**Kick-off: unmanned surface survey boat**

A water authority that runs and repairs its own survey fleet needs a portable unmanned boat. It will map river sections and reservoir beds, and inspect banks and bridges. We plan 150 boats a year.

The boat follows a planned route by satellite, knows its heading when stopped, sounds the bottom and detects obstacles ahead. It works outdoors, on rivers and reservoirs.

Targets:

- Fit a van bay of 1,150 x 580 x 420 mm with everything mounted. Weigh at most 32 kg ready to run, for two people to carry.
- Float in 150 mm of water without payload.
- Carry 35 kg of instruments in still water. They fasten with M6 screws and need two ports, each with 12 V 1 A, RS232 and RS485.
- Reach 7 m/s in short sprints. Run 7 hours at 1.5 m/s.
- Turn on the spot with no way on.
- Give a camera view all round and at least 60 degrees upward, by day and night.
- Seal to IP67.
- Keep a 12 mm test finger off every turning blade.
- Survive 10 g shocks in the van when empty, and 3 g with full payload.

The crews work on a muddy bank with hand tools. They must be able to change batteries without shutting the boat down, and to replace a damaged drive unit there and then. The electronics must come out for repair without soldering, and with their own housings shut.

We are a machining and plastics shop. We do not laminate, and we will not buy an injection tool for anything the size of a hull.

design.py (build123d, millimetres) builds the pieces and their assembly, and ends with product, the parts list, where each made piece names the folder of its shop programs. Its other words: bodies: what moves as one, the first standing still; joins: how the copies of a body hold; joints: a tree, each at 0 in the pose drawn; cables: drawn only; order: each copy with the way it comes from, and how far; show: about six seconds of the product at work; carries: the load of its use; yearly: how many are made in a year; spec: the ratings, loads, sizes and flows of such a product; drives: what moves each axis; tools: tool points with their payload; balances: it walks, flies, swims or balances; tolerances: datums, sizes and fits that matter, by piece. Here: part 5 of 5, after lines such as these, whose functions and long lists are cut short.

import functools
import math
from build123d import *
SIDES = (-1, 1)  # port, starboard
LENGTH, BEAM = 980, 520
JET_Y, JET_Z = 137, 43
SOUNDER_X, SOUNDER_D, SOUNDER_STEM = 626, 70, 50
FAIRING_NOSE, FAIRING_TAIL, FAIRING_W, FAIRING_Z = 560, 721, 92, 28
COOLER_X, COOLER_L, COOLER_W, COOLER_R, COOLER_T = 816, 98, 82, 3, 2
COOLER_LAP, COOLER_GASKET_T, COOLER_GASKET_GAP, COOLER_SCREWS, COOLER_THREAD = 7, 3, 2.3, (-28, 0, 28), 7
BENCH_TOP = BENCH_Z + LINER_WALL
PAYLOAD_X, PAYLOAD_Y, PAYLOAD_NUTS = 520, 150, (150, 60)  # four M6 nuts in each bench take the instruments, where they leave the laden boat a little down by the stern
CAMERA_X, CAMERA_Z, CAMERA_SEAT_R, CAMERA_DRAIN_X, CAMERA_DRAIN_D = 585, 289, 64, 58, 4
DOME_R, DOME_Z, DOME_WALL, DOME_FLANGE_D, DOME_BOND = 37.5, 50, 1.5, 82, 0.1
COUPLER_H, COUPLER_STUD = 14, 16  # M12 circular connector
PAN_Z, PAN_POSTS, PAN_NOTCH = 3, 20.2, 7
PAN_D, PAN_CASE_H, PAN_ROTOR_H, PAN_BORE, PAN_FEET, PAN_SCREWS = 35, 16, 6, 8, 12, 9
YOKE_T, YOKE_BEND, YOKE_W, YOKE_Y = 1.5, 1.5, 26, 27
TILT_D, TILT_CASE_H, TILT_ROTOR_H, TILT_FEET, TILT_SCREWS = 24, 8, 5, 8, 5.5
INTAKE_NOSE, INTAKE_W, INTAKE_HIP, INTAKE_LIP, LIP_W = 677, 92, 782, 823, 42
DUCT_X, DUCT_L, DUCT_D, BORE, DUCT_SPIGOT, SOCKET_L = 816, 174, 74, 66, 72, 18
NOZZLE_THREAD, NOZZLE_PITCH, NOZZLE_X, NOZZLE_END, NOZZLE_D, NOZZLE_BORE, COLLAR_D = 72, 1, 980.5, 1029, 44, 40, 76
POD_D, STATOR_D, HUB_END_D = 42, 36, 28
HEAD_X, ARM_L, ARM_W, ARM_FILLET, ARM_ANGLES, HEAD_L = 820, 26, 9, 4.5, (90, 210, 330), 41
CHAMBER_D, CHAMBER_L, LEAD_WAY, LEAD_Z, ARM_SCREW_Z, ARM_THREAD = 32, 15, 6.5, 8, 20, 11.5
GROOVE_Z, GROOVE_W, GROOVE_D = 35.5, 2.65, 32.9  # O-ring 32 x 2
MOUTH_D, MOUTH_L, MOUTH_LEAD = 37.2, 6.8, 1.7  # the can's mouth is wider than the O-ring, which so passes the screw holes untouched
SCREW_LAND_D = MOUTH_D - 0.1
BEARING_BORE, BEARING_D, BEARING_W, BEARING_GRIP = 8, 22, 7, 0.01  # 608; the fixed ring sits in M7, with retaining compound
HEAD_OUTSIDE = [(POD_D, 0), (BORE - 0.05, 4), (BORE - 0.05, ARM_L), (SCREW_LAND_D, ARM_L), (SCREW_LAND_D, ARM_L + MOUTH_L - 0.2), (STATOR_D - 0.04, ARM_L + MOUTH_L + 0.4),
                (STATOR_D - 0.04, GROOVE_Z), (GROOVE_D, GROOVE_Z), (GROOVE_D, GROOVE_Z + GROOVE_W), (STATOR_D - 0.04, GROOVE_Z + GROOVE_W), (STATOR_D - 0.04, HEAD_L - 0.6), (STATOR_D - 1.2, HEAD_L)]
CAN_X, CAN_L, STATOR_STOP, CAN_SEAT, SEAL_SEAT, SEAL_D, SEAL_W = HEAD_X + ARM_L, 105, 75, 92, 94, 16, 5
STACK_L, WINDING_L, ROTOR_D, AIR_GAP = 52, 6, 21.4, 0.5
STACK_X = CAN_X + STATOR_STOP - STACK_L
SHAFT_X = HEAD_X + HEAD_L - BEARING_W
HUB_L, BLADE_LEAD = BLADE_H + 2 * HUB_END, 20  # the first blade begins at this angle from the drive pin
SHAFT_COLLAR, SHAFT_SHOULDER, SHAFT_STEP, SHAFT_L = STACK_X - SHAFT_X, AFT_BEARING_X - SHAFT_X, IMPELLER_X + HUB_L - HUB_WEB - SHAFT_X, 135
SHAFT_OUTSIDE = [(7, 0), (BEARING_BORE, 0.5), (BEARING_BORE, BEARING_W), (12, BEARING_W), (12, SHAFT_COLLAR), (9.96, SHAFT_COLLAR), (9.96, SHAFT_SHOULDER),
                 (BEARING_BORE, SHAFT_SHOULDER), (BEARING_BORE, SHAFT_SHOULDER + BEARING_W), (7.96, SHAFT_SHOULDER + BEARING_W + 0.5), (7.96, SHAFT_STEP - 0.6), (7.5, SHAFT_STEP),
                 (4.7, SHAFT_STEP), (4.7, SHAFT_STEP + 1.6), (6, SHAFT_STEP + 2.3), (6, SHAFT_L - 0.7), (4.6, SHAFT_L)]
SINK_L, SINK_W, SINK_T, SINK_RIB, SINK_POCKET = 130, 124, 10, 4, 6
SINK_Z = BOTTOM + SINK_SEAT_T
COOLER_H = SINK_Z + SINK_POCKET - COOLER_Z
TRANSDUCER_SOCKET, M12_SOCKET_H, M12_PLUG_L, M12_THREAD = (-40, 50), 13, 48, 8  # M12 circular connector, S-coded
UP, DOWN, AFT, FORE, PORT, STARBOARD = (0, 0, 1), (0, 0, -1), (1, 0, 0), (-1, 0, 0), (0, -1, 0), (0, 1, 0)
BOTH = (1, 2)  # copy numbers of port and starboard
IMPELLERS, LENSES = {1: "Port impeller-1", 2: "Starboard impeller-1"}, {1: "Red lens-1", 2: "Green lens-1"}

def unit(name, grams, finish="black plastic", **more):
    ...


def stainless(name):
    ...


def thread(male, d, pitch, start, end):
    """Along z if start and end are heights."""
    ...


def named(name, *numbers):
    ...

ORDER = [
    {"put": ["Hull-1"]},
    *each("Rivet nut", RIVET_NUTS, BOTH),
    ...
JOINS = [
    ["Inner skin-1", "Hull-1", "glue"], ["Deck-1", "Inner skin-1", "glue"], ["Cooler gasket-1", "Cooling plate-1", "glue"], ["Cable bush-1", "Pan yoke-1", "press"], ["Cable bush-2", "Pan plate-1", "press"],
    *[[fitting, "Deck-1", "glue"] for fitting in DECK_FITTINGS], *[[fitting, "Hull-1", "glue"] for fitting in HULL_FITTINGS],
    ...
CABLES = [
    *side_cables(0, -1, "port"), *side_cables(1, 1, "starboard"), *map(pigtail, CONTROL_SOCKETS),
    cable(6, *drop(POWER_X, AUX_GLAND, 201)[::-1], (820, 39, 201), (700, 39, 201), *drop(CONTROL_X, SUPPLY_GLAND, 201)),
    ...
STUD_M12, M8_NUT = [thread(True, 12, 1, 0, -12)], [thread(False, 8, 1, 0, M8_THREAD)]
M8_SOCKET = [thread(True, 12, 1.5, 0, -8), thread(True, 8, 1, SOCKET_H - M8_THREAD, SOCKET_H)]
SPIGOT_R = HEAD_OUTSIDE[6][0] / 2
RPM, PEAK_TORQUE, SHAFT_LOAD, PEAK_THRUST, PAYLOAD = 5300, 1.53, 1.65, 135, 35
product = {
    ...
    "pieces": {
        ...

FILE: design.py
        "Power gland": {"bought": "GLAND M16", "finish": "black plastic"},
        "Signal gland": {"bought": "GLAND M12", "finish": "black plastic"},
        "Gland nut": unit("lock nut M12 x 1.5 for a cable gland", 0.5, material="PA6", threads=[thread(False, 12, 1.5, 0, 3)]),
        "Signal socket": unit("M8 panel socket, 8 poles 30 V 1.5 A, keyed, M12 x 1.5 neck with O-ring, wire tails, IP67", 10, "stainless steel", threads=M8_SOCKET),
        "Signal plug": unit("M8 plug, 8 poles 30 V 1.5 A, keyed, moulded onto its lead, IP67", 8, threads=M8_NUT),
        "Button socket": unit("M8 panel socket, 3 poles 60 V 3 A, keyed, M12 x 1.5 neck with O-ring, wire tails, IP67", 10, "stainless steel", threads=M8_SOCKET),
        "Button plug": unit("M8 plug, 3 poles 60 V 3 A, keyed, moulded onto its lead, IP67", 8, threads=M8_NUT),
        "Transducer socket": unit("M12 panel socket, S-coded, 3 poles 630 V 12 A, M16 x 1.5 neck with O-ring, wire tails, IP67", 20, "stainless steel",
                                  threads=[thread(True, 16, 1.5, 0, -8), thread(False, 12, 1, M12_SOCKET_H, M12_SOCKET_H - M12_THREAD - 0.5)]),
        "Transducer plug": unit("M12 plug, S-coded, 3 poles 630 V 12 A, moulded onto its lead, IP67", 18, threads=[thread(True, 12, 1, 0, M12_THREAD)]),
        "Socket cap": unit("M8 sealing cap, IP67", 1, threads=M8_NUT),
        "Payload outlet": unit("M12 bulkhead socket, 8 poles 2 A, keyed, with O-ring and sealing cap, IP68", 18, threads=[thread(True, 12, 1, 0, -COUPLER_STUD)]),
        "Hatch connector": unit("M12 bulkhead feed-through connector, 8 poles, keyed, with O-ring, IP67", 16, "stainless steel", threads=[thread(True, 12, 1, 0, -COUPLER_STUD)]),
        "Bulkhead nut": stainless("ISO4035 M12x1"),
        "Lock nut": stainless("ISO7040 M6"),
        "Washer": stainless("ISO7089 M6"),
        "Rail screw": stainless("ISO4762 M5x16"),
        "Cooler screw, thread lock": stainless("ISO4762 M4x10"),
        "Lock plate screw, thread lock": stainless("ISO4762 M4x14"),
        "Intake screw, thread lock": stainless("ISO10642 M3x6"),
        "Tray screw, thread lock": stainless("ISO4762 M4x14"),
        "Lid screw": stainless("ISO4762 M4x12"),
        "Board screw, thread lock": stainless("ISO4762 M3x6"),
        "Gimbal screw, thread lock": stainless("ISO4762 M2x6"),
        "Arm screw, thread lock": stainless("ISO10642 M4x12"),
        "Box screw, thread lock": stainless("ISO10642 M4x12"),
        "Head screw, thread lock": stainless("ISO10642 M4x20"),
        "Shoe screw, thread lock": stainless("ISO10642 M4x10"),
        "Can screw, thread lock": stainless("ISO10642 M3x8"),
        "Cradle screw, thread lock": stainless("ISO7380 M4x14"),
        "Antenna screw": stainless("ISO7380 M3x8"),
        "Grille screw": stainless("TAPPING 2.2x6.5"),
        "Lamp screw": stainless("ISO7380 M3x6"),
        "Lamp insert": {"bought": "INSERT M3x4"},
        "Pan plate screw": stainless("TAPPING 2.2x6.5"),
        "Camera screw": stainless("TAPPING 2.9x22"),
    },
    "bodies": {
        "hull": ["Hull-1"],
        **{f"{side} rotor": [f"Motor shaft-{k}", f"Thruster rotor-{k}", *named("Bearing inner ring", k, k + 2), f"Drive pin-{k}", IMPELLERS[k], f"Washer-{k}", f"Lock nut-{k}"]
           for side, k in zip(("port", "starboard"), BOTH)},
        "yoke": ["Pan motor rotor-1", "Pan yoke-1", "Cable bush-1", "Tilt motor case-1", *named("Gimbal screw, thread lock", *range(4, 9))],
        "camera head": ["Tilt motor rotor-1", "Camera bracket-1", "Camera module-1", *named("Gimbal screw, thread lock", *range(9, 13))],
    },
    "joins": JOINS,
    "joints": [
        {"name": "port impeller", "type": "hinge", "on": "hull", "moves": "port rotor", "at": [STACK_X + STACK_L / 2, -JET_Y, JET_Z], "axis": AFT},
        {"name": "starboard impeller", "type": "hinge", "on": "hull", "moves": "starboard rotor", "at": [STACK_X + STACK_L / 2, JET_Y, JET_Z], "axis": AFT},
        {"name": "camera pan", "type": "hinge", "on": "hull", "moves": "yoke", "at": [CAMERA_X, 0, CAMERA_Z + PAN_Z + PAN_CASE_H], "axis": UP, "range": [-180, 180]},
        {"name": "camera tilt", "type": "hinge", "on": "yoke", "moves": "camera head", "at": [CAMERA_X, YOKE_Y - TILT_CASE_H, CAMERA_Z + DOME_Z], "axis": STARBOARD, "range": [-15, 75]},
    ],
    "drives": [  # an impeller's speed is the rated one; on peak power it reaches 7500 rpm
        *[{"joint": f"{side} impeller", "by": [f"Thruster stator-{k}", f"Thruster rotor-{k}"], "rated": 0.81, "peak": PEAK_TORQUE, "speed": RPM * 6, "brake": False} for side, k in zip(("port", "starboard"), BOTH)],
        {"joint": "camera pan", "by": ["Pan motor case-1", "Pan motor rotor-1"], "rated": 0.03, "peak": 0.06, "speed": 90, "brake": False},
        {"joint": "camera tilt", "by": ["Tilt motor case-1", "Tilt motor rotor-1"], "rated": 0.012, "peak": 0.025, "speed": 90, "brake": False},
    ],
    "tools": [{"on": "Inner skin-1", "at": [PAYLOAD_X, 0, BENCH_TOP], "payload_kg": PAYLOAD}],  # between the payload nuts
    "carries": [{"on": named("Payload nut", *range(1, 9)), "newtons": round(9.81 * PAYLOAD)}],
    "cables": CABLES,
    "order": ORDER,
    "show": [
        {"move": {"port impeller": 1080, "starboard impeller": -1080, "camera pan": 120, "camera tilt": 20}, "seconds": 2, "steady": True},
        {"move": {"port impeller": 2160, "starboard impeller": -360, "camera pan": -120, "camera tilt": 60}, "seconds": 2.5, "steady": True},
        {"move": {"port impeller": 2880, "starboard impeller": -1080, "camera pan": 0, "camera tilt": 0}, "seconds": 1.5, "steady": True},
    ],
    "tolerances": {
        "Motor head": {"general": "ISO 2768-mK", "datums": [[POD_D / 2 - 1, 0, ARM_L], [SPIGOT_R, 0, GROOVE_Z - 1]],
                       "features": [{"at": [0, 0, HEAD_L - BEARING_W / 2], "size": "JS7", "position": 0.03, "ra": 0.8},
                                    {"at": [SPIGOT_R, 0, GROOVE_Z - 1], "size": "js7"}, {"at": [SCREW_LAND_D / 2, 0, ARM_L + 2], "size": "h9"},
                                    {"at": [GROOVE_D / 2, 0, GROOVE_Z + GROOVE_W / 2], "size": "h9", "ra": 1.6},
                                    {"at": [0, HEAD_OUTSIDE[1][0] / 2, ARM_SCREW_Z - 5], "size": "h8", "position": 0.05}]},
        "Motor can": {"general": "ISO 2768-mK", "datums": [[POD_D / 2 - 1, 0, 0], [STATOR_D / 2, 0, 20]],
                      "features": [{"at": [0, 0, CAN_SEAT - BEARING_W / 2], "size": "H7", "position": 0.03, "ra": 0.8},
                                   {"at": [STATOR_D / 2, 0, 20], "size": "H7", "ra": 0.8}, {"at": [MOUTH_D / 2, 0, 2], "size": "H10"},
                                   {"at": [0, 0, SEAL_SEAT + SEAL_W], "size": "H8", "position": 0.1, "ra": 1.6}]},
        "Motor shaft": {"general": "ISO 2768-mK", "datums": [[5, 0, BEARING_W], [BEARING_BORE / 2, 0, BEARING_W / 2]],
                        "features": [*({"at": [BEARING_BORE / 2, 0, z + BEARING_W / 2], "size": [0, 0.007], "ra": 0.4} for z in (0, SHAFT_SHOULDER)),  # k5
                                     {"at": [SHAFT_OUTSIDE[5][0] / 2, 0, SHAFT_COLLAR + STACK_L / 2], "size": "h8"},
                                     {"at": [SHAFT_OUTSIDE[9][0] / 2, 0, CAN_X + SEAL_SEAT + SEAL_W - SHAFT_X], "size": "h7", "ra": 0.4}]},
        "Hull": {"general": "ISO 2768-cL", "datums": [[SOUNDER_X + SOUNDER_D, 0, FAIRING_Z]], "features": [{"at": [COOLER_X + COOLER_L / 2, 0, SINK_Z], "place": 0.1}]},
        "Cooling plate": {"general": "ISO 2768-mK", "datums": [[COOLER_L / 2 - COOLER_LAP / 2, 0, COOLER_T]], "features": [{"at": [0, COOLER_W / 4, COOLER_H], "place": 0.05}]},
        "Heat sink": {"general": "ISO 2768-mK", "datums": [[0, SINK_W / 2 - 5, 0]], "features": [{"at": [0, COOLER_W / 4, SINK_POCKET], "place": 0.05}]},
        "Duct": {"general": "ISO 2768-mK", "datums": [[BORE / 2 + 1.5, 0, 0], [BORE / 2, 0, DUCT_L / 2]], "features": [{"at": [BORE / 2, 0, DUCT_L / 2], "size": "H8"}]},
        **{name: {"general": "ISO 2768-mK", "datums": [[HUB_END_D / 2 - 2, 0, HUB_L], [BEARING_BORE / 2, 0, HUB_L / 2]], "features": [{"at": [0, 0, HUB_L / 2], "size": "H7"}]}
           for name in ("Port impeller", "Starboard impeller")},
    },
    "spec": {"size": [NOZZLE_END, BEAM, None], "grams": 27800, "volts": 33.6, "watts": 240, "ip": 67, "run_hours": 7, "use": "boat, outdoor, wet", "rpm": RPM,
             "loads": [*({"joint": f"{side} impeller", "newton_metres": SHAFT_LOAD} for side in ("port", "starboard")),
                       *({"on": f"Motor head-{k}", "newtons": PEAK_THRUST, "way": FORE, "at": [SHAFT_X, side * JET_Y, JET_Z]} for k, side in zip(BOTH, SIDES))],
             "flows": [{"of": "water", "bar": 1, "in": [INTAKE_HIP - 30, side * JET_Y, JET_Z - 18], "out": [NOZZLE_END - 3, side * JET_Y, JET_Z], "bore": 7} for side in SIDES]},
}
